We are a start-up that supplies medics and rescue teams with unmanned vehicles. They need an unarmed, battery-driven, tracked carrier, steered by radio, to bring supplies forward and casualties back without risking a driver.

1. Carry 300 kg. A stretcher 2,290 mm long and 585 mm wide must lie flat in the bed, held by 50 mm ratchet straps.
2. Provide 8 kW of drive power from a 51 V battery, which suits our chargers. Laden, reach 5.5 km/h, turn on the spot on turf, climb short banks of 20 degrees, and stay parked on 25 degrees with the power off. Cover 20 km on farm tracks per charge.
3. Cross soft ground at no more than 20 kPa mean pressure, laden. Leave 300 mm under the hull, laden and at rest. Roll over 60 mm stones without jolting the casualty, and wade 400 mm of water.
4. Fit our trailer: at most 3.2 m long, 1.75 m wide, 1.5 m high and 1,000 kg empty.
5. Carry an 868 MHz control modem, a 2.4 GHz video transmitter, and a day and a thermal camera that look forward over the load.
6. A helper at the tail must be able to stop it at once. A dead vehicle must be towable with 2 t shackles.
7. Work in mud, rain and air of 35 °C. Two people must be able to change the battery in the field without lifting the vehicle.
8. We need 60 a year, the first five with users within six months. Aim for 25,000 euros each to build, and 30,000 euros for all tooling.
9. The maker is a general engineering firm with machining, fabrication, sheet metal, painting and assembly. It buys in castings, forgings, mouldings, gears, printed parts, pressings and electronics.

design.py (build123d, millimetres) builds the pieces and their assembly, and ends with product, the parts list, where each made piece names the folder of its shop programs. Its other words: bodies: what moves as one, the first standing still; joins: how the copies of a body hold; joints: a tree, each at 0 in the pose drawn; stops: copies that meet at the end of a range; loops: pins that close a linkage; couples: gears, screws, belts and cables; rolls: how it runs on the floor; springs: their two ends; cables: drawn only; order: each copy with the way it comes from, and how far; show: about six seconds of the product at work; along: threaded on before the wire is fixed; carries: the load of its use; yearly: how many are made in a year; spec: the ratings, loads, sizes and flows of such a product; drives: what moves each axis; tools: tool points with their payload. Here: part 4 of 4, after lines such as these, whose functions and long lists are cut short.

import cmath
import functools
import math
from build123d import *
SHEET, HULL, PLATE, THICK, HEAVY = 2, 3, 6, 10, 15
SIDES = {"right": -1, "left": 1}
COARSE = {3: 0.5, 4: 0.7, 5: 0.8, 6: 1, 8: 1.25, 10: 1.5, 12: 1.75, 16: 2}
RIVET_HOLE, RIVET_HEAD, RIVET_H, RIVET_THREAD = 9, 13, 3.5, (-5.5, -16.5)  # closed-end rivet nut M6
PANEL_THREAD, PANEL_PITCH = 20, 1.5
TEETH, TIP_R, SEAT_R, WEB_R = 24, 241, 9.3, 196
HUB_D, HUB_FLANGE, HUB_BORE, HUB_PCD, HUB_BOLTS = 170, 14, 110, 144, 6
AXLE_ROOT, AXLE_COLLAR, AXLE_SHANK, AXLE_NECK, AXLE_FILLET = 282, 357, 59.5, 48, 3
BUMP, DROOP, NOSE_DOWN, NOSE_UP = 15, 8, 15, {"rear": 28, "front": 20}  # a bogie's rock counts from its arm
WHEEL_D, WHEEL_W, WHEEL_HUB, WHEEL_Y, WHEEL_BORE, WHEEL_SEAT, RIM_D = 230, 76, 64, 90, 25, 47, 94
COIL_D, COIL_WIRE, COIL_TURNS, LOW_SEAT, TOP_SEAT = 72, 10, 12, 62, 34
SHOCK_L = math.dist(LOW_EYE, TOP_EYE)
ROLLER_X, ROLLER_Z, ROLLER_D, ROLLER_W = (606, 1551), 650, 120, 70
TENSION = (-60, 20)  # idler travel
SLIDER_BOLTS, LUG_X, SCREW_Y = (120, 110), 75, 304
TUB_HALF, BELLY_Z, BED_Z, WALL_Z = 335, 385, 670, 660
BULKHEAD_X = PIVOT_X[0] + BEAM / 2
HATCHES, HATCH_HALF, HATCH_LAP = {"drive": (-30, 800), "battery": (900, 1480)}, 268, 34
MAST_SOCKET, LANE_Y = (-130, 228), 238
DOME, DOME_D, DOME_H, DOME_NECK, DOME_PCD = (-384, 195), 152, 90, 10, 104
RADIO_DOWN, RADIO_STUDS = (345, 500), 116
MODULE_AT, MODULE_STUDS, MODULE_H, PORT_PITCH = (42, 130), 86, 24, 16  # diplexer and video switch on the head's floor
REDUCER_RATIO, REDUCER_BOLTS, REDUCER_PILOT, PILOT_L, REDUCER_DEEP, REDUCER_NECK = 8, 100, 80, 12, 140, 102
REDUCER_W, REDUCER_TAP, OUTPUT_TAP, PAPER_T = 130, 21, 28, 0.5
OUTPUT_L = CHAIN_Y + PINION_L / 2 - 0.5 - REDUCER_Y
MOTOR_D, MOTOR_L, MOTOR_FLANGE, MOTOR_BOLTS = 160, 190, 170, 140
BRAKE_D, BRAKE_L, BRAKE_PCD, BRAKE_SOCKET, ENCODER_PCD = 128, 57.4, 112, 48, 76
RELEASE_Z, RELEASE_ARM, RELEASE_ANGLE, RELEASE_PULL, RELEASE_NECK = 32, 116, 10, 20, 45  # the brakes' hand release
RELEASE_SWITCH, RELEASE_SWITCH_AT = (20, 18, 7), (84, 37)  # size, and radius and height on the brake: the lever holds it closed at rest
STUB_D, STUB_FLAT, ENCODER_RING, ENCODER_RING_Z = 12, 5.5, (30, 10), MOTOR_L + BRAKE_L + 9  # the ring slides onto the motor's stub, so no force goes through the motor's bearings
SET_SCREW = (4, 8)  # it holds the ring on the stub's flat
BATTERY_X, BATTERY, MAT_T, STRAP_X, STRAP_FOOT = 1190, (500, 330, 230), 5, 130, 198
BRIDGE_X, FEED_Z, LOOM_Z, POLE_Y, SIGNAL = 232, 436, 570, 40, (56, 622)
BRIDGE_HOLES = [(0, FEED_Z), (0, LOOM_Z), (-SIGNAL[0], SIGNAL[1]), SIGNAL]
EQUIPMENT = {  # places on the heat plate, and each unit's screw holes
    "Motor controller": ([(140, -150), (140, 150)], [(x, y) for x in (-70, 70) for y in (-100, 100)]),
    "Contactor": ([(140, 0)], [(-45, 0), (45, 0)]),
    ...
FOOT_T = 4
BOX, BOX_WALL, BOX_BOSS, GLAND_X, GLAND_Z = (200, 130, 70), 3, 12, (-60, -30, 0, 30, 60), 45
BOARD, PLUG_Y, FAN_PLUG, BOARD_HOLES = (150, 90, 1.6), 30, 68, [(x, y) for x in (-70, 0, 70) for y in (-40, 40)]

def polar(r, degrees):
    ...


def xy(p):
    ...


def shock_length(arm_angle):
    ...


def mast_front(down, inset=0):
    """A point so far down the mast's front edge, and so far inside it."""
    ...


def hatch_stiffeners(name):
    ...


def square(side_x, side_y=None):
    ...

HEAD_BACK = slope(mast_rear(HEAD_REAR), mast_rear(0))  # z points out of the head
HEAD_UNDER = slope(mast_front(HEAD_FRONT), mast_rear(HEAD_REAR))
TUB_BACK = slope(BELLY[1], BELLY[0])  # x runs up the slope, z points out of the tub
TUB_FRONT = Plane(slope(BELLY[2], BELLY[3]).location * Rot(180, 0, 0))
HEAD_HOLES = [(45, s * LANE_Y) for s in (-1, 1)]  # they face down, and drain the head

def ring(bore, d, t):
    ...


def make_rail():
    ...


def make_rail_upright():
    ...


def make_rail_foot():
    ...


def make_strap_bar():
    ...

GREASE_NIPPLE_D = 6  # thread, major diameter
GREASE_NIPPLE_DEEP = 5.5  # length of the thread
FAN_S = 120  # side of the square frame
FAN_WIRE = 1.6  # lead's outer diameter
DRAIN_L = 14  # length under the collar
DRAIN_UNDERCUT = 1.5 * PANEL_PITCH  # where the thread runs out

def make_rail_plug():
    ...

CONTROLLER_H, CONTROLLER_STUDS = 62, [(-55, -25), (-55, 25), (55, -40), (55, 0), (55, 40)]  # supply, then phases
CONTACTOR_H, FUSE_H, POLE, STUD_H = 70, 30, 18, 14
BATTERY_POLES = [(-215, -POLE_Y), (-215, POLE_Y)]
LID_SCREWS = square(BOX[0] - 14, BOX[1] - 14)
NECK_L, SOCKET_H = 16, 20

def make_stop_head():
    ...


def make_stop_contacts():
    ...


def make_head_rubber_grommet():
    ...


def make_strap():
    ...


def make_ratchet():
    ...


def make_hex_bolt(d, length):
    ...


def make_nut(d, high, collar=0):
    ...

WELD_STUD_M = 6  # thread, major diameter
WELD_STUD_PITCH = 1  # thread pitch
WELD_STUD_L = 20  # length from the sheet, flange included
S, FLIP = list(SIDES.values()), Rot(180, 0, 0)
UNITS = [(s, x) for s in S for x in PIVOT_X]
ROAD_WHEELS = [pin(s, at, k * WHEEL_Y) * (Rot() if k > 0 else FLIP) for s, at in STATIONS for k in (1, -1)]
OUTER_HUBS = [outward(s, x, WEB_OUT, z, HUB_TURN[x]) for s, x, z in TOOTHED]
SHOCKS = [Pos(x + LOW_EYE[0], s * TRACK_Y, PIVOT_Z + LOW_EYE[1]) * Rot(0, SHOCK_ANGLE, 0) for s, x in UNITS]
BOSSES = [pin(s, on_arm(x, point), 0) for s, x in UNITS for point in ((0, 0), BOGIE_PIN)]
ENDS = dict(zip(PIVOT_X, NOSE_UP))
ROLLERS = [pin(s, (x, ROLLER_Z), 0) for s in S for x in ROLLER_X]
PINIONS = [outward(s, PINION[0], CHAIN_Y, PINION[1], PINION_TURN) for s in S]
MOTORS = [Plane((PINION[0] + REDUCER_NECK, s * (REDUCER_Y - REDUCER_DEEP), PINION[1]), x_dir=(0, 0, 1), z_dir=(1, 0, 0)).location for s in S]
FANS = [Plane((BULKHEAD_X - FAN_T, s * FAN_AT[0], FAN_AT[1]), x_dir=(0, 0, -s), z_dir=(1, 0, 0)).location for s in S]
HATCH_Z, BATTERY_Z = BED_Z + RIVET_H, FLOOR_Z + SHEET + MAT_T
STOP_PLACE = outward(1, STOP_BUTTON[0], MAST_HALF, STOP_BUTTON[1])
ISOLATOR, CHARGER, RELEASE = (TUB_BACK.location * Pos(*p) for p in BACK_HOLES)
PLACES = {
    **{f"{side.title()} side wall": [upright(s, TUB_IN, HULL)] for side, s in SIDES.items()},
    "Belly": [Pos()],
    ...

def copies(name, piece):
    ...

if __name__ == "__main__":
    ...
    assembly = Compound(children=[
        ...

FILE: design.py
        *copies("Stop button head", make_stop_head()),  # Stop button head
        *copies("Stop button contacts", make_stop_contacts()),  # Stop button contacts
        *copies("Stop button nut", ring(22, 29, 6)),  # Stop button nut
        *copies("Head grommet", make_head_rubber_grommet()),  # Head grommet
        *copies("Rail", make_rail()),  # Rail
        *copies("Rail plug", make_rail_plug()),  # Rail plug
        *copies("Rail foot", make_rail_foot()),  # Rail foot
        *copies("Rail upright", make_rail_upright()),  # Rail upright
        *copies("Rail bolt", make_hex_bolt(10, 30)),  # Rail bolt
        *copies("Lock bolt", make_hex_bolt(8, 25)),  # Lock bolt
        *copies("Lock nut", make_nut(8, 6.8, 2.4)),  # Lock nut
        *copies("Strap bar", make_strap_bar()),  # Strap bar
        *copies("Lashing strap", make_strap()),  # Lashing strap
        *copies("Strap ratchet", make_ratchet()),  # Strap ratchet
    ])


# ================================================================ Pieces
S235, S355 = "mild steel S235", "structural steel S355"
DECK_GREEN, RAIL_GREEN, OLIVE, DARK_GREEN, SAND, EARTH = "#8aa283 paint", "#2f7a52 paint", "#747a58 paint", "#2f4538 paint", "#a58d6c paint", "#7f6e59 paint"
MADE = {
    (S235, "#7d8a66 paint"): ["Right side wall", "Left side wall"],
    (S235, DECK_GREEN): ["Rear wall", "Right rear deck", "Left rear deck", "Middle deck", "Right front deck", "Left front deck", "Deck rib", "Tie lug", "Right mast stay", "Left mast stay"],
    (S355, DECK_GREEN): ["Bed floor", "Drive hatch", "Battery hatch", "Hatch stiffener", "Bracket rib"],
    (S235, OLIVE): ["Belly", "Drain boss", "Bulkhead", "Battery tray", "Left mast leg", "Right mast leg", "Mast head", "Mast cover", "Camera hood", "Ground plane", "Dome neck", "Strap block", "Battery strap", "Cable bridge"],
    (S355, OLIVE): ["Sill", "Post", "Rear post", "Tow eye"],
    (S235, RAIL_GREEN): ["Rail"],
    (S235, DARK_GREEN): ["Rail foot", "Rail upright", "Strap bar"],
    (S235, SAND): ["Upper rail", "Rear lower rail", "Front lower rail", "Bearer", "Cross tube", "Brace", "Strut", "Nose tube", "Roller fork", "Hub tube"],
    (S355, SAND): ["Pivot beam", "Axle tube", "Drive plate", "Spring bar", "Spring lug", "Tension plate", "Tension lug", "Slider", "Drive axle", "Idler axle", "Pivot pin", "Arm plate", "Arm boss",
                   "Outrigger", "Tension rib", "Cap washer", "Bogie plate", "Front bogie plate", "Bogie stop", "Road axle", "Toothed ring", "Drive web", "Idler web", "Arm spacer"],
    (S355, "#958a62 paint"): ["Outer hub", "Hub socket", "Inner hub"],
    (S355, EARTH): ["Track shoe", "Narrow shoe", "Wide end plate", "Narrow end plate", "Guide horn"],
    (S355, "zinc steel"): ["Chain spacer"],
    ("stainless steel 304", "stainless steel"): ["Bogie sleeve"],
    ("steel C45", "zinc steel"): ["Chain wheel"],
    ("aluminium 6061-T6", "aluminium"): ["Heat plate", "Reducer slide"],
    ("HDPE", "black plastic"): ["Track skid"],
    ("rubber EPDM", "black rubber"): ["Battery mat"],
    ("foam", "black rubber"): ["Drive gasket", "Battery gasket", "Cover gasket", "Battery pad"],  # closed-cell EPDM
    ("card", "card"): ["Reducer gasket"],  # oiled gasket paper
    ("PA12", OLIVE): ["Antenna dome"],
    ("FR4", "green plastic"): ["Control board"],
}
PLANNED = {"Idler axle": {"threads": [{"male": False, "d": 16, "pitch": COARSE[16], "from": [AXLE_SHANK / 2, 0, SCREW_Y - AXLE_ROOT], "to": [-AXLE_SHANK / 2, 0, SCREW_Y - AXLE_ROOT]}]}}
OVERPAINTED = ("Pivot screw", "Bogie bolt", "Wheel bolt", "Damper bolt", "Roller bolt", "Hub bolt")
# Machine screws and bolts are class 8.8 or better; those that go into a tapped hole or a rivet nut are set with medium threadlocker.
STANDARD = {
    "Hatch screw": "ISO7380 M6x20", "Cover screw": "ISO7380 M6x20", "Dome screw": "TAPPING 2.9x9.5", "Radio stud": "STUD M4x12",
    "Radio nut": "ISO10511 M4", "Slider bolt": "ISO4017 M12x30", "Slider washer": "ISO7089 M12", "Tension screw": "ISO4017 M16x180",
    "Tension nut": "ISO7040 M16", "Pivot screw": "ISO4762 M12x30", "Axle screw": "ISO4762 M12x30", "Bogie bolt": "ISO4762 M12x90",
    "Bogie nut": "ISO7040 M12", "Wheel bolt": "ISO4017 M10x20", "Pinion bolt": "ISO4017 M12x25", "Damper bolt": "ISO4017 M12x55",
    "Damper nut": "ISO7040 M12", "Roller bolt": "ISO4017 M12x140", "Roller nut": "ISO7040 M12", "Hub bolt": "ISO4762 M10x40", "Hub nut": "ISO7040 M10",
    "Chain wheel bolt": "ISO4017 M10x60", "Reducer bolt": "ISO4017 M10x35", "Motor screw": "ISO4762 M10x30", "Brake screw": "ISO4762 M6x70",
    "Encoder screw": "ISO4762 M4x12", "Battery bolt": "ISO4762 M6x12", "Equipment screw": "ISO4762 M6x12", "Board screw": "ISO4762 M3x8",
    "Lid screw": "ISO4762 M4x12", "Mast bolt": "ISO4017 M6x20", "Panel nut": "ISO4035 M20x1.5", "Rail bolt": "ISO4017 M10x30",
    "Reducer washer": "ISO7089 M10", "Stud washer": "ISO7089 M6", "Stud nut": "ISO7040 M6", "Stay washer": "ISO7089 M8",
    "Stay bolt": "ISO4017 M8x20", "Stay nut": "ISO7040 M8", "Lock bolt": "ISO4017 M8x25", "Lock nut": "ISO7040 M8",
    "Skid screw": "ISO4762 M6x30", "Fan screw": "ISO4762 M4x16", "Fan nut": "ISO10511 M4", "Grille screw": "ISO4762 M4x12", "Fuse screw": "ISO4762 M6x12",
    "Ring set screw": "ISO4026 M4x8",
}


def bought(name, material, finish, grams, threads=(), **more):
    return {"bought": name, "material": material, "finish": finish, "grams": grams, **({"threads": list(threads)} if threads else {}), **more}


def tapped(d, places, z0, z1):
    return [{"male": False, "d": d, "pitch": COARSE[d], "from": [*p, z0], "to": [*p, z1]} for p in places]


def neck(z0, z1, d=PANEL_THREAD, male=True):
    return [{"male": male, "d": d, "pitch": PANEL_PITCH, "from": [0, 0, z0], "to": [0, 0, z1]}]


WHEEL = "foam-filled wheel 2.80/2.50-4, 230 x 76, split steel rim, two 6005-2RS bearings, 180 kg"
ROLLER = "nylon roller 120 x 70 with two 6201-2RS bearings and axle tube, bore 12, 250 kg"
SHOCK = "coil-over damper 410 mm, stroke 150, with bump rubber, eyes 12, spring 35 N/mm, free length 320"
BALL_BEARING = "ball bearing 6208-2RS, 40 x 80 x 18"
ROOT_BALL_BEARING = "ball bearing 6012-2RS, 60 x 95 x 18"
REDUCER = "right-angle planetary reducer 8:1, frame 130, 260 N m, output shaft 32"
MOTOR = "brushless motor 48 V 4 kW, 3000 rpm, 12.7 N m, 26 N m peak, Hall sensors, two shaft ends"
BRAKE = "spring-applied brake 16 N m, 24 V 30 W, bore 20, 128 x 57.4, flange, with hand release for a cable and its monitoring microswitch"
BRAKE_RELEASE = "twist-lock T-handle control with two Bowden cables, M20 neck with panel seal"
FAN = "axial fan 120 x 120 x 38, 24 V, 185 m3/h"
ENCODER = "magnetic encoder 1024 pulses, 5 V, bore 12"
ENCLOSURE = "flanged enclosure 200 x 130 x 74, IP66, with lid seal and eleven M16 cable glands"
STOP = "emergency stop button 22 mm, 30 mm head, twist release, 2 NC, 24 V 6 A"
MAIN_SWITCH = "battery isolator switch 60 V 300 A, 500 A peak, IP67, with panel seal and key"
LASHING = "ratchet lashing strap 50 mm, 2 t"
BOUGHT = {
    "Road wheel": bought(WHEEL, "steel", SAND, 900),
    "Tyre": bought(WHEEL, "rubber", "#75685a rubber", 1600),
    "Wheel bearings": bought(WHEEL, "bearing steel", "steel", 250),
    "Carrier roller": bought(ROLLER, "PA6", "#a58d6c plastic", 660),
    "Roller bearings": bought(ROLLER, "bearing steel", "steel", 190),
    "Damper": bought(SHOCK, "steel", SAND, 1200),
    "Damper rod": bought(SHOCK, "steel", EARTH, 700),
    "Bump rubber": bought(SHOCK, "rubber", "black rubber", 42),
    "Coil spring": bought(SHOCK, "spring steel", SAND, 1450),
    "Bush": bought("flanged wrapped bronze bush with grease pockets 40 x 44 x 20, flange 55", "phosphor bronze", "bronze", 60),
    "Grease nipple": bought("grease nipple M6, DIN 71412 A, straight", "zinc steel", "zinc steel", 3.1,
                            [{"male": True, "d": GREASE_NIPPLE_D, "pitch": 1, "from": [0, 0, -GREASE_NIPPLE_DEEP], "to": [0, 0, 0]}]),
    "Drain plug": bought("screw plug DIN908 M20x1.5, steel, hexagon socket 10", S235, "zinc steel", 42.1, neck(-DRAIN_UNDERCUT, -DRAIN_L)),
    "Drain ring": bought("flat sealing ring DIN 7603 20 x 24 x 1.5, copper, for M20", "copper", "copper", 1.76),
    "Skid sleeve": bought("headed compression limiter M6, 6.6 x 9 x 22, flange 13", "steel", "zinc steel", 6),
    "Hatch handle": bought("weld-in flush pull handle, deep-drawn steel dish 120 x 60 x 24", S235, DECK_GREEN, 240),
    "Rail plug": bought("tube end plug or cap, plug for tube dia. 40 x 1-2.5", "polyethylene", "#2f7a52 plastic", 7.1),
    **{name: bought("closed-end sealing rivet nut M6 with spacer head 13 x 3.5, grip to 3", "steel", "zinc steel", 8, tapped(6, [(0, 0)], *RIVET_THREAD)) for name in ("Floor nut", "Cover nut")},
    "Belly stud": bought("weld stud M6 x 20, ISO 13918 PT, steel 4.8, copper plated", S235, "copper plated steel", 3.7,
                         [{"male": True, "d": WELD_STUD_M, "pitch": WELD_STUD_PITCH, "from": [0, 0, 2], "to": [0, 0, WELD_STUD_L]}]),
    "Bearing inner ring": bought(BALL_BEARING, "bearing steel", "steel", 160),
    "Bearing outer ring": bought(BALL_BEARING, "bearing steel", "steel", 210),
    "Root bearing inner ring": bought(ROOT_BALL_BEARING, "bearing steel", "steel", 200),
    "Root bearing outer ring": bought(ROOT_BALL_BEARING, "bearing steel", "steel", 230),
    "Bearing circlip": bought("bore circlip DIN 472 80 x 2.5, groove 83.5 x 2.65", "spring steel", "blackened spring steel", 24.4, flexible=True),
    "Hub cap": bought("sealing end cap VK 22 x 4, nbr on steel", "rubber", "black rubber", 3),
    "Shaft seal": bought("rotary shaft seal 60 x 80 x 8, type AS, nbr", "rubber", "black rubber", 38),
    "Wheel washer": bought("large washer ISO 7093 M10 x 30", "steel", SAND, 12),
    "Track chain": bought("conveyor roller chain ISO 487 S77, plain links, matched pair of 100 pitches", "steel", EARTH, 23300),
    "Drive chain": bought("O-ring sealed roller chain 530, pitch 15.875, 40 kN, 90 pitches", "steel", "grey steel", 1800),
    "Pinion": bought("double-hub chain pinion 530, pitch 15.875, z 15, 54 long, bore 32, keyway 10, hardened teeth", "steel C45", "steel", 850),
    "Pinion key": bought("parallel key DIN6885 A 10 x 8 x 50, steel C45", "steel C45", "bright steel", 30),
    "Reducer": bought(REDUCER, "aluminium", "grey paint", 9500, tapped(10, square(REDUCER_BOLTS), 0, -REDUCER_TAP) + [
        {"male": False, "d": 10, "pitch": 1.5, "from": [REDUCER_NECK, y, z - REDUCER_DEEP], "to": [REDUCER_NECK - 18, y, z - REDUCER_DEEP]} for y, z in square(MOTOR_BOLTS)]),
    "Reducer output": bought(REDUCER, "steel", "steel", 2000, tapped(12, [(0, 0)], OUTPUT_L, OUTPUT_L - OUTPUT_TAP)),
    "Reducer input": bought(REDUCER, "steel", "steel", 670),
    "Slide seal": bought("O-ring 175 x 4, NBR 70", "rubber NBR", "black rubber", 9),
    "Motor stator": bought(MOTOR, "aluminium", "black paint", 12000, tapped(6, [xy(polar(BRAKE_PCD / 2, a)) for a in (60, 180, 300)], MOTOR_L, MOTOR_L - 20)),
    "Motor rotor": bought(MOTOR, "steel", "steel", 5500),
    "Motor key": bought("parallel key DIN6885 A 8 x 7 x 25, steel C45", "steel C45", "bright steel", 10),
    "Brake key": bought("parallel key DIN6885 A 6 x 6 x 20, steel C45", "steel C45", "bright steel", 5),
    "Brake": bought(BRAKE, S235, "zinc steel", 3240, tapped(4, [(0, -ENCODER_PCD / 2), (0, ENCODER_PCD / 2)], BRAKE_L, BRAKE_L - 10)),
    "Brake disc": bought(BRAKE, "steel", "black paint", 255),
    "Release lever": bought(BRAKE, S235, "zinc steel", 160),
    "Release body": bought(BRAKE_RELEASE, "steel", "zinc steel", 110, neck(0, -NECK_L)),
    "Release handle": bought(BRAKE_RELEASE, "steel", "red plastic", 60),
    "Fan frame": bought(FAN, "pbt, glass-filled", "black plastic", 179.8),
    "Fan rotor": bought(FAN, "pbt, glass-filled, on a steel ring magnet", "dark grey plastic", 124),
    "Air grille": bought("louvred vent grille with filter mat for a 120 fan, cut-out 125, IP54", "ASA", "#30343a plastic", 110),
    "Encoder": bought(ENCODER, "aluminium", "blue paint", 120),
    "Encoder ring": bought(ENCODER, "steel", "steel", 45,
                           [{"male": False, "d": SET_SCREW[0], "pitch": COARSE[SET_SCREW[0]], "from": [ENCODER_RING[0] / 2, 0, 0], "to": [STUB_D / 2, 0, 0]}]),
    "Battery": bought("LiFePO4 battery pack 51.2 V 120 Ah, 400 A peak, with management board, protection, thermistors and a pilot-switched charge port", "steel", "#30343a paint", 55000),
    "Motor controller": bought("brushless motor controller 48 V, 100 A, 220 A peak", "aluminium", "aluminium", 2600),
    "Contactor": bought("DC contactor 500 A, coil 24 V 0.5 A, with precharge resistor", "PA6-GF30", "black plastic", 450),
    "Converter": bought("DC converter 48 V to 24 V 10 A, sealed, short-circuit proof", "aluminium", "aluminium", 500),
    "Main fuse": bought("ANL fuse 250 A 80 V in covered holder", "PC", "black plastic", 180),
    "Control fuse": bought("blade fuse 10 A 80 V in covered holder", "PA6-GF30", "black plastic", 35),
    "Charge fuse": bought("blade fuse 30 A 80 V in covered holder", "PA6-GF30", "black plastic", 35),
    "Electronics box": bought(ENCLOSURE, "PC", "grey plastic", 420, tapped(4, LID_SCREWS, BOX[2], BOX[2] - 12) + tapped(3, BOARD_HOLES, BOX_BOSS, FOOT_T)),
    "Box lid": bought(ENCLOSURE, "PC", "grey plastic", 125),
    "Isolator": bought(MAIN_SWITCH, "PA6-GF30", "black plastic", 300, neck(0, NECK_L)),
    "Isolator key": bought(MAIN_SWITCH, "PA6-GF30", "red plastic", 8),
    "Charging socket": bought("charging socket 60 V 30 A, two poles and a pilot contact, M20, IP67, with panel seal and cap", "PA6", "black plastic", 40, neck(0, -NECK_L)),
    "Mast socket": bought("bulkhead connector pair, 12 poles, keyed, M20, IP67, with panel seal", "PA6", "black plastic", 35, neck(0, -NECK_L)),
    "Camera": bought("bullet camera 12 V 2 W, IP67, M20 neck with panel seal", "aluminium", "black paint", 130, neck(0, -NECK_L)),
    "Thermal camera": bought("thermal camera 12 V 2 W, IP67, M20 neck with panel seal", "aluminium", "dark grey paint", 90, neck(0, -NECK_L)),
    "Antenna": bought("dual-band stub antenna 868 MHz and 2.4 GHz, M20 neck with panel seal", "ASA", "black plastic", 110, neck(0, -NECK_L - DOME_NECK)),
    "Radio modem": bought("radio control modem 868 MHz, 12 V 3 W, sealed", "aluminium", "#a8433c paint", 170),
    "Video transmitter": bought("video transmitter 2.4 GHz, 12 V 8 W, sealed", "aluminium", "#a8433c paint", 170),
    "Diplexer": bought("diplexer 868 MHz and 2.4 GHz, 60 dB between its ports, three SMA sockets, sealed", "aluminium", "aluminium", 110),
    "Video switch": bought("two-camera video switch 12 V 0.5 W, logic select input, sealed", "aluminium", "black paint", 70),
    "Stop button body": bought(STOP, "PA6", "black plastic", 14, neck(-13, -0.5, 22)),
    "Stop button head": bought(STOP, "PA6", "#7a2a22 plastic", 9),
    "Stop button contacts": bought(STOP, "PA6", "grey plastic", 28),
    "Stop button nut": bought(STOP, "PA6", "grey plastic", 4, neck(0, 6, 22, male=False)),
    "Loom grommet": bought("open EPDM wiring grommet, hole 40, bore 32, groove 3", "rubber", "black rubber", 5, flexible=True),
    "Head grommet": bought("rubber grommet for a 20 mm hole, 20 x 15, 2 mm panel", "rubber", "black rubber", 2, flexible=True),
    "Lashing strap": bought(LASHING, "fabric", "black fabric", 300),
    "Strap ratchet": bought(LASHING, "steel", "blackened steel", 700),
}


def named(piece, share=0, of=1):
    """The names of a piece's copies, or of one of so many equal shares of them."""
    count = len(PLACES[piece]) // of
    return [f"{piece}-{share * count + k + 1}" for k in range(count)]


def several(pieces, share=0, of=1):
    return [name for piece in pieces for name in named(piece, share, of)]


def joined(how, first, second):
    return [[a, b, how] for a in first for b in second]


def paired(how, first, second):
    return [[a, b, how] for a, b in zip(first, second)]


def put(names, way=None, travel=None):
    return {"put": names, **({"from": list(way), "travel": travel} if way else {})}


def built(group, steps, way=None, travel=None):
    return [{"group": group, "steps": steps}, put(["@" + group], way, travel)]


def axis_of(place, k=1):
    return list(place.z_axis.direction * k)


def hinge(name, on, place, axis=(0, 1, 0), **more):
    return {"name": name, "type": "hinge", "on": on, "moves": name, "at": list(place.position), "axis": list(axis), **more}


def slide(name, on, place, axis, travel, **more):
    return {**hinge(name, on, place, axis, **more), "type": "slide", "range": list(travel)}


ABOVE, BELOW, AHEAD, BEHIND = (0, 0, 1), (0, 0, -1), (1, 0, 0), (-1, 0, 0)
# The hull takes all copies that aren't listed: also the tracks and drive chains, which run round, and the coil springs, which swing with their dampers
bodies = {"hull": ["Belly-1"], "stop button": ["Stop button head-1"], "isolator key": ["Isolator key-1"], "brake release": ["Release handle-1"]}
joints = [slide("stop button", "hull", STOP_PLACE, (0, -1, 0), (0, 5)), hinge("isolator key", "hull", ISOLATOR, axis_of(ISOLATOR), range=[0, 90]),
          slide("brake release", "hull", RELEASE, axis_of(RELEASE), (0, RELEASE_PULL), holds_by=["Release handle-1", "Release body-1"])]
joins, stops, loops, couples, springs, drives = [], [], [], [], [], []

# ================================================================ The hull, MIG welded in a fixture, the tub's seams watertight
WALLS = [f"{side.title()} side wall-1" for side in SIDES]
order = [put(["Belly-1"]), put(named("Belly stud"), ABOVE, 300), put(["Drain boss-1"], BELOW, 30), put(WALLS[:1], (0, -1, 0), 50), put(WALLS[1:], (0, 1, 0), 50),
         put(["Pivot beam-1", "Axle tube-1"], (0, 1, 0), 1100), put(["Tow eye-1"], TUB_BACK.z_dir, 200),
         put(several(["Bulkhead", "Battery tray", "Strap block"]), ABOVE, 550), put(named("Sill"), ABOVE, 320), put(["Bed floor-1"], ABOVE, 260),
         put(["Rear wall-1"], BEHIND, 50), put(named("Tension plate"), BELOW, 300), put(named("Bearer")[:2], BELOW, 320), put(named("Bearer")[2:], BELOW, 200),
         put(named("Tension lug"), BELOW, 250), put(named("Tension rib"), BELOW, 150), put(["Right mast stay-1", "Left mast stay-1"], ABOVE, 120),
         *[put(named("Tie lug", i, 2), (0, -s, 0), 40) for i, s in enumerate(S)], put(several(["Rear lower rail", "Front lower rail"]), BELOW, 80), put(["Pivot beam-2"], BELOW, 100)]
joins += joined("weld", WALLS, ["Belly-1", "Pivot beam-1", "Axle tube-1", "Bulkhead-1", "Bed floor-1", "Rear wall-1"]) + joined("weld", named("Sill"), ["Bed floor-1", "Bulkhead-1"])
joins += joined("weld", several(["Battery tray", "Strap block", "Belly stud", "Drain boss", "Tow eye", "Bulkhead"]), ["Belly-1"]) + joined("weld", ["Bed floor-1"], ["Belly-1", "Rear wall-1", "Bulkhead-1", "Bearer-1", "Bearer-2"])
joins += joined("weld", named("Tension plate"), named("Bearer")) + joined("weld", named("Upper rail"), ["Cross tube-1"]) + paired("weld", ["Tow eye-1", "Bulkhead-1"], ["Axle tube-1", "Pivot beam-1"])
joins += joined("crimp", named("Floor nut"), ["Bed floor-1"]) + joined("crimp", named("Cover nut"), ["Mast head-1"])  # blind-riveted after painting
for i, (side, s) in enumerate(SIDES.items()):
    def mine(*pieces):
        return several(pieces, i, 2)

    out, decks = (0, s, 0), [f"{side.title()} rear deck-1", *mine("Middle deck"), f"{side.title()} front deck-1"]
    # The spring bars are welded into both walls of the upper rail on the bench, and dressed flush where the outriggers will cover them
    upper_rail = built(f"{side} upper rail", [put(mine("Upper rail")), put(mine("Spring bar"), out, 300)], out, 300)
    order += [put(mine("Drive plate", "Nose tube", "Outrigger", "Post", "Strut"), out, 450), put(mine("Rear post"), out, 450),
              put(mine("Deck rib", "Bracket rib", "Brace", "Drive axle", "Pivot pin"), out, 500),
              *upper_rail, put(mine("Roller fork"), out, 300), put(mine("Spring lug")[::2], out, 250), put(mine("Spring lug")[1::2], out, 250),
              *[put([deck], ABOVE, 250) for deck in decks], put(mine("Rail foot"), ABOVE, 100)]
    joins += joined("weld", [WALLS[i]], decks + mine("Drive plate", "Tension plate", "Outrigger", "Sill", "Post", "Rear post", "Tie lug", "Rear lower rail", "Front lower rail"))
    joins += paired("weld", 2 * mine("Post"), mine("Deck rib", "Rear lower rail", "Front lower rail", "Front lower rail")) + joined("weld", [f"{side.title()} mast stay-1"], [WALLS[i], "Rear wall-1"])
    joins += joined("weld", mine("Upper rail"), mine("Outrigger", "Strut", "Brace", "Spring bar", "Roller fork"))
    joins += joined("weld", mine("Tension plate"), mine("Tension lug", "Tension rib", "Nose tube")) + joined("weld", ["Axle tube-1"], mine("Drive axle", "Drive plate"))
    joins += paired("weld", 2 * named("Pivot beam"), mine("Brace", "Pivot pin")) + joined("weld", named("Pivot beam"), mine("Front lower rail"))
    joins += paired("weld", named("Pivot beam"), mine("Rear lower rail", "Nose tube")) + paired("weld", mine("Strut"), mine("Rear lower rail", "Front lower rail", "Front lower rail"))
    joins += paired("weld", mine("Deck rib"), decks) + paired("weld", mine("Deck rib"), decks[1:]) + paired("weld", mine("Rail foot"), [decks[k] for k in (0, 0, 2, 2)])
    joins += paired("weld", mine("Spring lug"), [bar for bar in mine("Spring bar") for _ in "io"]) + joined("weld", mine("Bracket rib"), mine("Rear post") + decks[:1])
order += [put(["Cross tube-1"], (0, 1, 0), 1350), put(named("Floor nut"), ABOVE, 260), put(named("Loom grommet")[len(BRIDGE_HOLES):], AHEAD, 80),
          *[{"put": named(piece, i, 2), "path": [[0, 0, 60], [0, s * 400, 0]]} for piece in ("Track skid", "Skid sleeve", "Skid screw") for i, s in enumerate(S)],
          put(["Drain ring-1"], BELOW, 30), put(["Drain plug-1"], BELOW, 30), put(["Charge fuse-1"], AHEAD, 80), put(named("Fuse screw"), AHEAD, 80)]

# ================================================================ Cooling: 180 m3/h through the filters carry off the 1.6 kW lost at rated power, and leave 27 K warmer
for i, (side, s) in enumerate(SIDES.items()):
    bodies[f"{side} fan"] = named("Fan rotor", i, 2)
    joints += [hinge(f"{side} fan", "hull", FANS[i], AHEAD)]
    order += [{"put": several(["Fan frame", "Fan rotor"], i, 2), "path": [[-100, 0, 0], [0, 0, 450]]}, put(named("Fan screw", i, 2), AHEAD, 80),
              *[{"put": named("Fan nut", i, 2)[k::2], "path": [[-10, 0, 0], [0, s * aside, 0], [-120, 0, 0], [0, 0, 450]]} for k, aside in enumerate((-18, 18))]]
for k, plane in enumerate((TUB_BACK, TUB_FRONT)):
    order += [put(named(piece, k, 2), plane.z_dir, 30) for piece in ("Air grille", "Grille screw")]

# ================================================================ Drives, toothed wheels and tensioners
for i, (side, s) in enumerate(SIDES.items()):
    def mine(*pieces):
        return several(pieces, i, 2)

    out, back = (0, s, 0), (0, -s, 0)
    drive, idler, pinion, motor, tension, screw, lever = (f"{side} {name}" for name in ("drive", "idler", "pinion", "motor", "tension", "tension screw", "release lever"))
    keys, end_washer = mine("Motor key", "Brake key"), [named("Cap washer")[12 + i]]
    bodies[pinion] = mine("Reducer output", "Pinion", "Pinion key", "Pinion bolt") + end_washer
    bodies[motor] = mine("Motor rotor", "Reducer input", "Brake disc", "Encoder ring", "Ring set screw") + keys
    bodies[tension] = mine("Slider", "Idler axle", "Slider bolt", "Slider washer")
    bodies[screw], bodies[lever] = mine("Tension screw", "Tension nut"), mine("Release lever")
    joins += paired("weld", mine("Slider"), mine("Idler axle"))
    order += [{"group": f"{side} gear motor", "steps": [
        put(mine("Motor stator", "Motor rotor")), put(keys, ABOVE, 120), put(mine("Reducer", "Reducer output", "Reducer input"), BEHIND, 80), put(mine("Motor screw"), AHEAD, 320),
        put(mine("Brake", "Brake disc", "Release lever"), AHEAD, 100), put(mine("Brake screw"), AHEAD, 120), put(mine("Encoder ring"), AHEAD, 40), put(mine("Ring set screw"), ABOVE, 140),
        put(mine("Encoder"), AHEAD, 40), put(mine("Encoder screw"), AHEAD, 50), *[put(mine(piece), out, 100) for piece in ("Reducer gasket", "Reducer slide", "Slide seal")]]},
        {"put": [f"@{side} gear motor"], "path": [[0, -s * 133, 0], [0, 0, 550]]}, put(mine("Reducer washer"), out, 450), put(mine("Reducer bolt"), out, 450),
        {"put": mine("Pinion key"), "path": [list(PINIONS[i].x_axis.direction * 10), [0, s * 450, 0]]}, *[put(names, out, 450) for names in (mine("Pinion"), end_washer, mine("Pinion bolt"))],
        *built(f"{side} slider", [put(mine("Idler axle")), put(mine("Slider"), back, 90)], out, 500), put(mine("Slider washer"), back, 80), put(mine("Slider bolt"), back, 80),
        {"put": mine("Tension nut"), "path": [[0, -s * 50, 0], [0, 0, -220]]}, put(mine("Tension screw"), AHEAD, 350)]
    for k, name, webs, bolts in ((2 * i, drive, mine("Drive web"), mine("Chain wheel bolt")), (2 * i + 1, idler, mine("Idler web"), named("Hub bolt", 4 + i, 6))):
        def its(*pieces):
            return several(pieces, k, 4)

        rings, washer = its("Toothed ring"), [named("Cap washer")[8 + k]]
        inner, outer = its("Root bearing inner ring", "Bearing inner ring"), its("Root bearing outer ring", "Bearing outer ring")
        driven = [mine("Chain spacer"), mine("Chain wheel")] if name == drive else []
        bodies[name] = rings + webs + bolts + outer + its("Outer hub", "Hub socket", "Hub cap", "Bearing circlip", "Inner hub", "Hub nut", "Hub tube", "Shaft seal") + named("Hub bolt", k, 6) + sum(driven, [])
        bodies["hull" if driven else tension] += inner + washer + its("Axle screw")
        joins += paired("weld", rings + its("Hub socket"), webs + its("Outer hub")) + paired("press", outer + its("Shaft seal", "Hub cap"), 2 * its("Inner hub", "Outer hub"))
        joins += joined("weld", its("Hub tube"), webs) + paired("snap", its("Bearing circlip"), its("Outer hub"))
        nuts = [{"put": [nut], "path": [axis_of(place, 40), list((place.position - OUTER_HUBS[k].position).project_to_plane(Plane.XZ).normalized() * TIP_R)]}
                for nut, place in zip(its("Hub nut"), PLACES["Hub nut"][2 * HUB_BOLTS * k:])]
        order += [*built(f"{name} wheel", [
            put(webs[:1]), put(rings[:1], out, 30), put(its("Hub tube"), out, 50),
            *built(f"{name} outer disc", [put(webs[1:]), put(rings[1:], out, 30)], out, 50),
            *built(f"{name} inner hub", [put(its("Inner hub")), put([inner[0], outer[0]], out, 40), put(its("Shaft seal"), back, 30)], back, 50),
            *[put(names, back, 50) for names in driven], put(bolts, back, 80), *nuts[:HUB_BOLTS],
            *built(f"{name} outer hub", [put(its("Outer hub")), put(its("Hub socket"), out, 30), put(washer, back, 50), put([inner[1], outer[1]], back, 40),
                                         put(its("Bearing circlip"), back, 20)], out, 50),
            put(named("Hub bolt", k, 6), out, 90), *nuts[HUB_BOLTS:]], out, 450), put(its("Axle screw"), out, 90), put(its("Hub cap"), out, 90)]
    order += [{"put": mine("Drive chain"), "in_place": "wound"}]
    # the idler slides only once its four slider bolts are slackened
    joints += [hinge(drive, "hull", OUTER_HUBS[2 * i]), hinge(pinion, "hull", PINIONS[i]), hinge(motor, "hull", MOTORS[i], AHEAD),
               hinge(screw, "hull", PLACES["Tension screw"][i], AHEAD, range=[-t * 360 / COARSE[16] for t in TENSION[::-1]]),
               slide(tension, "hull", PLACES["Slider"][i], AHEAD, TENSION), hinge(idler, tension, OUTER_HUBS[2 * i + 1]),
               hinge(lever, "hull", PLACES["Release lever"][i], (0, -1, 0), range=[0, RELEASE_ANGLE])]
    # the motor drives the pinion and the pinion the wheel; the couples name them the other way round, from the controlled axis
    couples += [{"follows": pinion, "drive": drive, "between": mine("Pinion", "Chain wheel"), "belt": mine("Drive chain")[0]},
                {"follows": motor, "drive": pinion, "ratio": s * REDUCER_RATIO, "between": mine("Reducer input", "Reducer output"), "unit": True},
                *[{"follows": idler, "drive": drive, "between": mine("Toothed ring")[strand::-2], "belt": mine("Track chain")[0]} for strand in (3, 2)],
                {"follows": tension, "drive": screw, "ratio": -COARSE[16] / 360, "between": mine("Idler axle", "Tension screw")},
                {"follows": lever, "drive": "brake release", "ratio": RELEASE_ANGLE / RELEASE_PULL, "cable": True}]
    # 12.7 and 26 N m at the motor, geared 8 x 5 by reducer and chain at 89 % efficiency; 75 rpm is 6.3 km/h. A laden pivot turn on turf takes about 800 N m
    drives += [{"joint": drive, "by": mine("Motor stator", "Motor rotor"), "rated": 450, "peak": 920, "speed": 450, "brake": True}]

# ================================================================ Suspension units, carrier rollers and tracks
CORNERS = [f"{side} {end}" for side in SIDES for end in ("rear", "front")]

for k, (corner, (s, x)) in enumerate(zip(CORNERS, UNITS)):
    def its(*pieces):
        return several(pieces, k, 4)

    out, back = (0, s, 0), (0, -s, 0)
    arm, bogie, damper, rod, roller = (f"{corner} {name}" for name in ("arm", "bogie", "damper", "damper rod", "roller"))
    pivot_washer, bogie_washer = ([washer] for washer in named("Cap washer")[k:8:4])
    plates, rock = named(("Bogie plate", "Front bogie plate")[k % 2], k // 2, 2), [-NOSE_UP[ENDS[x]], NOSE_DOWN]
    bodies[arm] = its("Arm plate", "Arm boss", "Arm spacer", "Bush", "Grease nipple") + its("Damper bolt", "Damper nut")[::2]
    bodies[bogie] = plates + its("Bogie stop", "Bogie sleeve", "Bogie bolt", "Bogie nut", "Road axle", "Wheel bearings", "Wheel washer", "Wheel bolt") + bogie_washer
    bodies[damper], bodies[rod], bodies[roller] = its("Damper"), its("Damper rod", "Bump rubber"), its("Carrier roller")
    joints += [hinge(arm, "hull", BOSSES[2 * k], range=[-DROOP, BUMP], holds_by="load"), hinge(bogie, arm, BOSSES[2 * k + 1], range=rock, after={arm: BUMP}, holds_by="load"),
               hinge(damper, arm, SHOCKS[k]), slide(rod, damper, SHOCKS[k], axis_of(SHOCKS[k]), (shock_length(BUMP) - SHOCK_L, shock_length(-DROOP) - SHOCK_L)), hinge(roller, "hull", ROLLERS[k])]
    loops += [{"between": [rod, "hull"], "at": list(PLACES["Damper rod"][k].position), "axis": [0, 1, 0]}]
    stops += [{"joint": arm, "at": -DROOP, "between": its("Damper rod", "Damper")}]  # in bump it ends softly, on the rubber
    stops += [{"joint": bogie, "at": end, "between": [stop, its("Arm plate")[0]]} for end, stop in zip(rock, its("Bogie stop"))]
    springs += [{"copy": its("Coil spring")[0], "from": [damper, list((SHOCKS[k] * Pos(0, 0, LOW_SEAT)).position)], "to": [rod, list((SHOCKS[k] * Pos(0, 0, SHOCK_L - TOP_SEAT)).position)]}]
    joins += joined("weld", its("Arm plate"), its("Arm boss", "Arm spacer")) + joined("weld", plates, its("Road axle", "Bogie stop"))
    joins += paired("press", its("Bush"), [boss for boss in its("Arm boss") for _ in "io"])
    fitting = []
    for n in range(4 * k, 4 * k + 4):
        bodies[f"road wheel {n + 1}"] = several(["Road wheel", "Tyre"], n, 16)
        joints += [hinge(f"road wheel {n + 1}", bogie, ROAD_WHEELS[n])]
        fitting += [put(several(pieces, n, 16), axis_of(ROAD_WHEELS[n]), 90) for pieces in (["Road wheel", "Tyre", "Wheel bearings"], ["Wheel washer"], ["Wheel bolt"])]
    order += [*built(f"{corner} unit", [
        put(its("Arm boss", "Arm spacer")), put(its("Arm plate")[:1], back, 30), put(its("Arm plate")[1:], out, 30),
        put(its("Bush")[::2], back, 40), put(its("Bush")[1::2], out, 40), put(its("Bogie sleeve"), out, 80),
        *[put([nipple], axis_of(place), 80) for nipple, place in zip(its("Grease nipple"), PLACES["Grease nipple"][2 * k:])],
        *built(f"{corner} beam", [put(its("Road axle", "Bogie stop")), put(plates[:1], back, 120), put(plates[1:], out, 120)], BELOW, 160),
        put(bogie_washer, out, 120), put(its("Bogie bolt"), out, 200), put(its("Bogie nut"), back, 120), *fitting], out, 400),
        put(pivot_washer, out, 250), put(its("Pivot screw"), out, 250),
        {"put": its("Damper", "Damper rod", "Bump rubber", "Coil spring"), "path": [[-45, 0, -8], [0, s * 300, 0]]}, put(its("Damper bolt"), out, 300),
        *[{"put": [nut], "path": [[0, -s * 18, 0], aside, [0, s * 300, 0]]} for nut, aside in zip(its("Damper nut"), ([30, 0, 170], [80, 0, -60]))],
        {"put": its("Carrier roller", "Roller bearings"), "path": [[0, 0, 90], [0, s * 300, 0]]}, put(its("Roller bolt"), out, 300), put(its("Roller nut"), back, 40)]
for i, side in enumerate(SIDES):
    shoes = [shoe for pair in zip(named("Narrow shoe", i, 2), named("Track shoe", i, 2)) for shoe in pair]
    horns, chain = named("Guide horn", i, 2), named("Track chain", i, 2)
    right, left = ([end for pair in zip(named("Narrow end plate", k, 4), named("Wide end plate", k, 4)) for end in pair] for k in (i, i + 2))
    joins += paired("weld", right + left + horns, 3 * shoes) + joined("weld", right + left, chain)
    # each shoe is welded to its own two links, flat on the bench; the track is then laid round the wheels and closed with its joining pins
    order += [{"group": f"{side} track", "steps": [put(shoes), put(horns, (0, 1, 0), 200), put(right, (0, -1, 0), 20), put(left, (0, 1, 0), 20), {"put": chain, "in_place": "wound"}]},
              {"put": [f"@{side} track"], "in_place": "wound"}]

# ================================================================ Electrics, mast and rails
nuts, studs, stud_nuts, stiffeners = named("Panel nut"), named("Radio stud"), named("Radio nut"), iter(named("Hatch stiffener"))
INTO_HEAD, hatches = [list(HEAD_UNDER.z_dir * -60), list(HEAD_BACK.z_dir * 150)], []
for i, name in enumerate(HATCHES):
    lid, tubes, handles = [f"{name.title()} hatch-1"], [next(stiffeners) for _ in hatch_stiffeners(name)], named("Hatch handle", i, 2)
    joins += joined("weld", tubes + handles, lid)
    hatches += [{"group": f"{name} hatch", "steps": [put(lid), put(tubes, BELOW, 30), put(handles, ABOVE, 40)]}, {"put": [f"@{name} hatch"], "path": [[0, 0, 40], [2500, 0, 0]]}]
joins += joined("weld", ["Mast head-1"], ["Left mast leg-1", "Right mast leg-1", "Camera hood-1", "Dome neck-1"])
joins += paired("glue", several(["Battery mat", "Battery pad", "Cover gasket"]), several(["Battery tray", "Battery strap", "Mast cover"]))
joins += joined("snap", named("Head grommet"), ["Mast head-1"]) + paired("snap", named("Loom grommet"), len(BRIDGE_HOLES) * ["Cable bridge-1"] + 2 * ["Bulkhead-1"])
joins += joined("press", studs[:4], ["Left mast leg-1"]) + joined("press", studs[4:], ["Mast head-1"]) + paired("press", named("Rail plug"), 2 * named("Rail"))
joins += paired("weld", named("Rail upright"), [rail for rail in named("Rail") for _ in range(4)]) + paired("tie", 2 * named("Lashing strap"), named("Strap bar"))  # the straps' hooks are loops
order += [
    {"put": ["Isolator-1", "Isolator key-1"], "path": [axis_of(ISOLATOR, -45), [150, 0, 0], [0, 0, 400]]}, put(nuts[3:4], axis_of(ISOLATOR), 250),
    put(["Charging socket-1"], axis_of(CHARGER), 250), put(["Release body-1", "Release handle-1"], axis_of(RELEASE), 250), put(nuts[4:6], axis_of(CHARGER, -1), 50),
    put(named("Mast socket"), ABOVE, 260), {"put": nuts[6:], "path": [[0, 0, -20], [180, 0, 0], [0, 0, 300]]},
    *built("equipment", [put(["Heat plate-1"]), put(several(EQUIPMENT), ABOVE, 40), put(named("Equipment screw"), ABOVE, 280), put(named("Loom grommet")[:len(BRIDGE_HOLES)], AHEAD, 25),
                         put(["Control board-1"], ABOVE, 100), put(named("Board screw"), ABOVE, 100), put(["Box lid-1"], ABOVE, 40), put(named("Lid screw"), ABOVE, 40)], ABOVE, 600),
    *[put(named(piece), ABOVE, 600) for piece in ("Stud washer", "Stud nut", "Battery mat", "Battery", "Battery pad", "Battery strap", "Battery bolt")],
    *built("mast", [
        put(["Mast head-1"]), put(["Camera hood-1"], AHEAD, 150), put(["Right mast leg-1"], (0, -1, 0), 80), put(["Left mast leg-1"], (0, 1, 0), 80),
        put(["Dome neck-1"], ABOVE, 30), put(named("Cover nut"), HEAD_BACK.z_dir, 60), put(named("Head grommet"), HEAD_UNDER.z_dir, 30),
        put(studs[:4], (0, 1, 0), 70), put(["Radio modem-1", "Video transmitter-1"], (0, -1, 0), 80), put(stud_nuts[:4], (0, -1, 0), 80),
        put(studs[4:], HEAD_UNDER.z_dir, 30), {"put": ["Video switch-1", "Diplexer-1"], "path": INTO_HEAD}, {"put": stud_nuts[4:], "path": INTO_HEAD},
        put(["Camera-1", "Thermal camera-1"], AHEAD, 60), put(nuts[:2], BEHIND, 220),
        put(["Stop button body-1", "Stop button head-1"], (0, 1, 0), 70), put(["Stop button nut-1"], (0, -1, 0), 40), put(["Stop button contacts-1"], (0, -1, 0), 40),
        *built("dome", [put(["Ground plane-1"]), put(["Antenna-1"], ABOVE, 50), put(["Antenna dome-1"], ABOVE, 100), put(named("Dome screw"), BELOW, 50)], ABOVE, 50), put(nuts[2:3], BELOW, 30),
        *[put(named(piece), HEAD_BACK.z_dir, 100) for piece in ("Cover gasket", "Mast cover", "Cover screw")]], ABOVE, 300),
    put(named("Mast bolt"), ABOVE, 300), put(named("Stay washer"), ABOVE, 120),  # more or thinner washers take up the gap as welded
    *[step for i, s in enumerate(S) for step in (put(named("Stay bolt", i, 2), (0, -s, 0), 100), {"put": named("Stay nut", i, 2), "path": [[0, s * 25, 0], [0, 0, 120]]})],
    put(["Drive gasket-1", "Battery gasket-1"], ABOVE, 300), *hatches, put(named("Hatch screw"), ABOVE, 300),
    put(named("Strap bar"), ABOVE, 60),
    *[step for i, side in enumerate(SIDES) for step in built(f"{side} rail", [put(named("Rail upright", i, 2)), put(named("Rail", i, 2), AHEAD, 1800)], ABOVE, 80)],
    put(named("Rail plug", 0, 2), BEHIND, 30), put(named("Rail plug", 1, 2), AHEAD, 30),
    put(several(["Rail bolt", "Lock bolt"])[::2], BEHIND, 50), put(several(["Rail bolt", "Lock bolt"])[1::2], AHEAD, 50),
    *[{"put": named("Lock nut")[k::2], "path": [[way, 0, 0], [0, 0, 60]]} for k, way in enumerate((15, -15))],
    put(named("Strap ratchet"), ABOVE, 200), {"put": named("Lashing strap"), "in_place": "threaded"}]


# ================================================================ Harness
def cable(d, colour, *points):
    """A cable through corner points, each rounded to a little over three diameters."""
    points = [Vector(*p) for p in points]
    ways = [(q - p).normalized() for p, q in zip(points, points[1:])]
    through = [(points[0], ways[0])]
    for p, u, v in zip(points[1:], ways, ways[1:]):
        back = 3.2 * d * math.tan(math.radians(u.get_angle(v)) / 2)
        through += [(p - u * back, u), (p + v * back, v)]
    return {"d": d, "finish": f"{colour} rubber", "through": [["hull", list(p), list(way)] for p, way in through + [(points[-1], ways[-1])]]}


def on(piece, point, copy=0):
    return tuple((PLACES[piece][copy] * Pos(*point)).position)


def over(point, z):
    return point[0], point[1], z


def from_board(gland, s):
    """From a plug on the control board out through its gland."""
    x = GLAND_X[gland]
    return [on("Electronics box", p) for p in ((x, s * PLUG_Y, BOX_BOSS + BOARD[2]), (x, s * PLUG_Y, GLAND_Z), (x, s * 100, GLAND_Z))]


def through(x, centre, dy=0, dz=0, run=45):
    """Rearward through a grommet."""
    return [(x + k * run, centre[0] + dy, centre[1] + dz) for k in (1, -1)]


def signal_way(s, lane):
    shift = polar(9, 30 + 60 * lane)
    return through(BRIDGE_X, (s * SIGNAL[0], SIGNAL[1]), s * shift.real, shift.imag, 28)


def to_mast(gland, s, lane):
    """From the control board along the tub to a mast socket."""
    shift, start, way = polar(3.4, 120 * lane), from_board(gland, s), signal_way(s, lane)
    end = (MAST_SOCKET[0] + shift.real, s * MAST_SOCKET[1] + shift.imag, BED_Z - NECK_L)
    return [*start, over(start[-1], 632 + 7 * lane), *way, over(end, way[-1][2]), end]


def up_mast(s, lane, down):
    """From a mast socket up its leg."""
    shift = polar(3.4, 120 * lane)
    start = (MAST_SOCKET[0] + shift.real, s * MAST_SOCKET[1] + shift.imag, BED_Z + SOCKET_H)
    return [start, over(start, start[2] + 9), *[(x, s * LANE_Y + shift.imag, z) for x, z in (mast_front(k, HEAD_HOLES[0][0] - shift.real) for k in (520, down))]]


def into_head(dx, dy):
    """Up through the head's left grommet."""
    return [on("Head grommet", (dx, dy, z), 1) for z in (20, -70 - 2 * dy)]


def port(module, k):
    """Down onto a socket of the diplexer or the video switch."""
    return [on(module, (k * PORT_PITCH, 0, z)) for z in (60 + 6 * k, MODULE_H)]


# 51 V, 180 A rated, 400 A for seconds: battery > 250 A fuse > isolator > contactor > both controllers (50 and 25 mm2), and back to the battery.
# Charging, 25 A: socket > 30 A fuse beside the battery > charge port (4 mm2). The port is dead until the charger's plug closes the pilot contact.
# 24 V, 10 A: isolator > 10 A fuse > converter > control board > both fans (0.3 A each, on their own fuse), which run while the isolator is on.
# The stop button's first contact breaks the 24 V of the contactor's coil (0.5 A) and of both brakes (1.25 A each), which the board switches and quenches at 60 V;
# its second contact breaks the controllers' enable line.
# Each brake's release switch lies in series with that line, by a two-core lead to its controller's signal plug: the drives stay off while the brakes are released by hand.
# 12 V, 2 A: regulator on the board > processor and, through the mast sockets, radio modem, video transmitter and video switch, which feeds both cameras.
# The switch hands one camera's signal to the transmitter, as the board selects. Modem and transmitter each have their own port of the diplexer, whose common port feeds the antenna.
# Each motor: three phases (220 A peak), a Hall lead and an encoder lead to its controller; each controller has a command lead from the board.
# A lead with several cores is drawn as one cable, without its lugs, boots and plugs
PLUS, MINUS = (on("Battery", (*p, BATTERY[2] - 59)) for p in BATTERY_POLES[::-1])
FUSE_OUT, FUSE_IN = (on("Main fuse", (k * 2 * POLE, 0, FUSE_H + STUD_H)) for k in (-1, 1))
SWITCH_OUT, SWITCH_IN = (on("Isolator", (0, k * POLE, -40 - STUD_H)) for k in (-1, 1))
LINE, LOAD = (on("Contactor", (k * POLE, 0, CONTACTOR_H + STUD_H)) for k in (-1, 1))
ANTENNA_PLUG = on("Antenna", (0, 0, -NECK_L - DOME_NECK))
POWER, PLUS_WAY, MINUS_WAY = (BRIDGE_X, (0, LOOM_Z)), (BULKHEAD_X, (POLE_Y, LOOM_Z)), (BULKHEAD_X, (-POLE_Y, LOOM_Z))
cables = [
    cable(13, "red", PLUS, (FUSE_IN[0], *PLUS[1:]), FUSE_IN),
    cable(13, "red", FUSE_OUT, over(FUSE_OUT, LOOM_Z), *through(*POWER, -8, 3), (0, *SWITCH_IN[1:]), SWITCH_IN),
    cable(13, "red", SWITCH_OUT, (20, SWITCH_OUT[1], 575), over(LINE, 560), LINE),
    cable(9, "orange", on("Battery", (70 - BATTERY[0] / 2, -12, BATTERY[2] - 12)), on("Charge fuse", (0, -12, 34))),
    cable(9, "orange", on("Charge fuse", (0, 12, 34)), on("Charge fuse", (0, 12, 66)), *through(*PLUS_WAY, 0, 9, 66 + HULL), *through(*POWER, 5, 10),
          on("Charging socket", (0, 0, -80)), on("Charging socket", (0, 0, -NECK_L))),
    cable(4, "red", LINE, (LINE[0], 48, LINE[2]), (LINE[0], 48, FEED_Z - 10), on("Control fuse", (0, 48, 28)), on("Control fuse", (0, 22, 28))),
    cable(4, "red", on("Control fuse", (12, 0, 28)), on("Converter", (-37, 0, 28))),
    cable(4, "black", MINUS, *through(*MINUS_WAY, 0, 8), (600, -55, 550), on("Converter", (65, -25, 110)), on("Converter", (65, -25, 18)), on("Converter", (37, -25, 18))),
    cable(5, "red", *from_board(1, -1), on("Electronics box", (GLAND_X[1], -100, 10)), on("Converter", (85, -100, 10)), on("Converter", (85, 0, 18)), on("Converter", (37, 0, 18))),
    cable(5, "black", *from_board(2, -1), on("Electronics box", (GLAND_X[2], -100, 92)), on("Converter", (100, 0, 92)), on("Converter", (50, 0, 46)), on("Contactor", (33, 0, 46))),
    *[cable(5, colour, *to_mast(gland, s, lane)) for colour, gland, s, lane in (("red", 1, 1, 0), ("black", 2, 1, 1), ("yellow", 3, 1, 2), ("white", 3, -1, 1))],
    cable(5, "red", *up_mast(1, 0, 200), on("Stop button contacts", (0, 45, -75)), on("Stop button contacts", (0, 0, -75)), on("Stop button contacts", (0, 0, -47))),
    cable(5, "black", *up_mast(1, 1, RADIO_DOWN[0] + 85), on("Radio modem", (-48, 18, 11))),
    cable(5, "yellow", *up_mast(1, 2, 0)[:2], on("Video transmitter", (-15, -42, 22)), on("Video transmitter", (0, -31, 11))),
    cable(3, "black", on("Radio modem", (48, 0, 12)), *into_head(4, 3), *port("Diplexer", 0)),
    cable(3, "white", on("Video transmitter", (48, 10, 12)), on("Video transmitter", (75, 10, 27)), *into_head(4, -3), *port("Diplexer", -1)),
    cable(3, "black", ANTENNA_PLUG, over(ANTENNA_PLUG, 1150), *port("Diplexer", 1)),
    cable(3, "black", on("Video transmitter", (48, -10, 12)), on("Video transmitter", (75, -10, 30)), *into_head(-4, 0), *port("Video switch", -1.5)),
    cable(4, "black", on("Thermal camera", (0, 0, -NECK_L)), on("Thermal camera", (0, 0, -105)), *port("Video switch", -0.5)),
    cable(4, "black", on("Camera", (0, 0, -NECK_L)), on("Camera", (0, 0, -90)), *port("Video switch", 0.5)),
    cable(5, "white", *up_mast(-1, 0, 175), *port("Video switch", 1.5)),
]
for i, (side, s) in enumerate(SIDES.items()):
    top = CONTROLLER_H + STUD_H
    plus, minus = (on("Motor controller", (*p, top), i) for p in CONTROLLER_STUDS[:2][::s])
    hall, encoder, command, interlock = (on("Motor controller", (0, s * y, top), i) for y in (22, 0, -22, 11))
    brake, reader = on("Brake", (BRAKE_D / 2 + 10, 0, BRAKE_SOCKET), i), on("Encoder", (40, 0, 13), i)
    cables += [cable(10, "red", LOAD, plus),
               cable(10, "black", MINUS, *through(*MINUS_WAY, 6 * s, -4), (540, 6 * s - 18, 540), *through(*POWER, 3 + 6 * s, 2 * s - 7), over(minus, 545), minus)]
    for x, y in CONTROLLER_STUDS[2:]:
        stud, terminal = on("Motor controller", (x, y, top), i), on("Motor stator", (MOTOR_D / 2 + 14, -0.6 * y, 50), i)
        cables += [cable(10, "orange", stud, over(stud, terminal[2]), terminal)]
    socket, gland = on("Motor stator", (MOTOR_D / 2 + 6, s * 38, 65), i), from_board(0, s)
    cables += [cable(5, "black", socket, (socket[0], s * 85, socket[2]), *signal_way(s, 5), over(hall, 600), hall),
               cable(5, "grey", reader, over(reader, 613), (reader[0], s * SIGNAL[0], 613), *signal_way(s, 4), over(encoder, 600), encoder),
               cable(5, "black", *from_board(4, s), over(from_board(4, s)[-1], 625), over(brake, 625), brake),
               cable(5, "grey", *gland, over(gland[-1], 520), *signal_way(s, 3), over(command, 600), command)]
    switch = on("Brake", (RELEASE_SWITCH_AT[0], s * RELEASE_SWITCH[1] / 2, RELEASE_SWITCH_AT[1] + RELEASE_SWITCH[2] / 2), i)
    cables += [cable(4, "white", switch, (switch[0], s * 120, switch[2]), (switch[0], s * SIGNAL[0], SIGNAL[1]), (BRIDGE_X - 28, s * SIGNAL[0], SIGNAL[1]), over(interlock, 615), interlock)]
    fan, way_out = on("Fan frame", (0, -FAN_S / 2, FAN_WIRE), i), [on("Electronics box", (x, 2 * s, z)) for x, z in ((FAN_PLUG, BOX_BOSS + BOARD[2]), (FAN_PLUG, GLAND_Z), (130, GLAND_Z))]
    cables += [cable(3, "blue", *way_out, (way_out[-1][0], s * 100, way_out[-1][2]), (fan[0], s * 100, fan[2]), fan)]
    bracket, eye = on("Brake", (RELEASE_ARM, 0, 0), i), on("Release lever", (RELEASE_ARM, 0, -3), i)
    sheath = cable(5, "black", *[on("Release body", (0, 3 * s, -RELEASE_NECK - z)) for z in (0, 25)], (0, *bracket[1:]), bracket)
    start = ["brake release", list(on("Release handle", (0, 3 * s, -30))), axis_of(RELEASE, -1)]
    cables += [sheath, {"d": 1.6, "finish": "steel", "through": [start, *sheath["through"], [f"{side} release lever", list(eye), list(AHEAD)]]}]


def run(distance, **more):
    """The carrier drives so far, and its road wheels and carrier rollers run along the tracks."""
    wheels = {f"road wheel {n + 1}": math.degrees(2 * distance / WHEEL_D) for n in range(len(ROAD_WHEELS))}
    return {"roll": distance, **wheels, **{f"{corner} roller": math.degrees(2 * distance / ROLLER_D) for corner in CORNERS}, **more}


def bump(front, rear):
    return {f"{corner} {part}": k * (front if "front" in corner else rear) for corner in CORNERS for part, k in (("arm", 1), ("bogie", -1))}


product = {
    "name": "Tracked unmanned ground vehicle",
    "yearly": 60,
    "pieces": {**{name: {"folder": name.lower().replace(" ", "_"), "material": material, "finish": finish, **PLANNED.get(name, {})}
                  for (material, finish), names in MADE.items() for name in names},
               **{name: {"bought": size, **({"finish": SAND} if name in OVERPAINTED else {})} for name, size in STANDARD.items()}, **BOUGHT},
    "bodies": bodies,
    "joins": joins,
    "joints": joints,
    "stops": stops,
    "loops": loops,
    "couples": couples,
    "springs": springs,
    "drives": drives,
    "rolls": {"along": [1, 0, 0], "wheels": [["right drive", "Toothed ring-2"], ["left drive", "Toothed ring-6"]]},  # these wheels are off the ground: it rolls on the tracks that they drive
    "tools": [{"on": "Battery hatch-1", "at": [1020, 0, HATCH_Z + HULL], "payload_kg": 300}],
    "carries": [{"on": ["Bed floor-1", "Drive hatch-1", "Battery hatch-1"], "newtons": 3000}],
    "cables": cables,
    "order": order,
    "show": [{"move": run(500), "seconds": 1.2}, {"move": run(900, **bump(13, 0)), "seconds": 1, "steady": True}, {"move": run(1300, **bump(0, 13)), "seconds": 1, "steady": True},
             {"move": run(1600, **bump(0, 0)), "seconds": 1}, {"move": run(0), "seconds": 2}],
    "spec": {"size": [2850, 1576, 1332], "grams": 800000, "volts": 51, "watts": 8000},
}
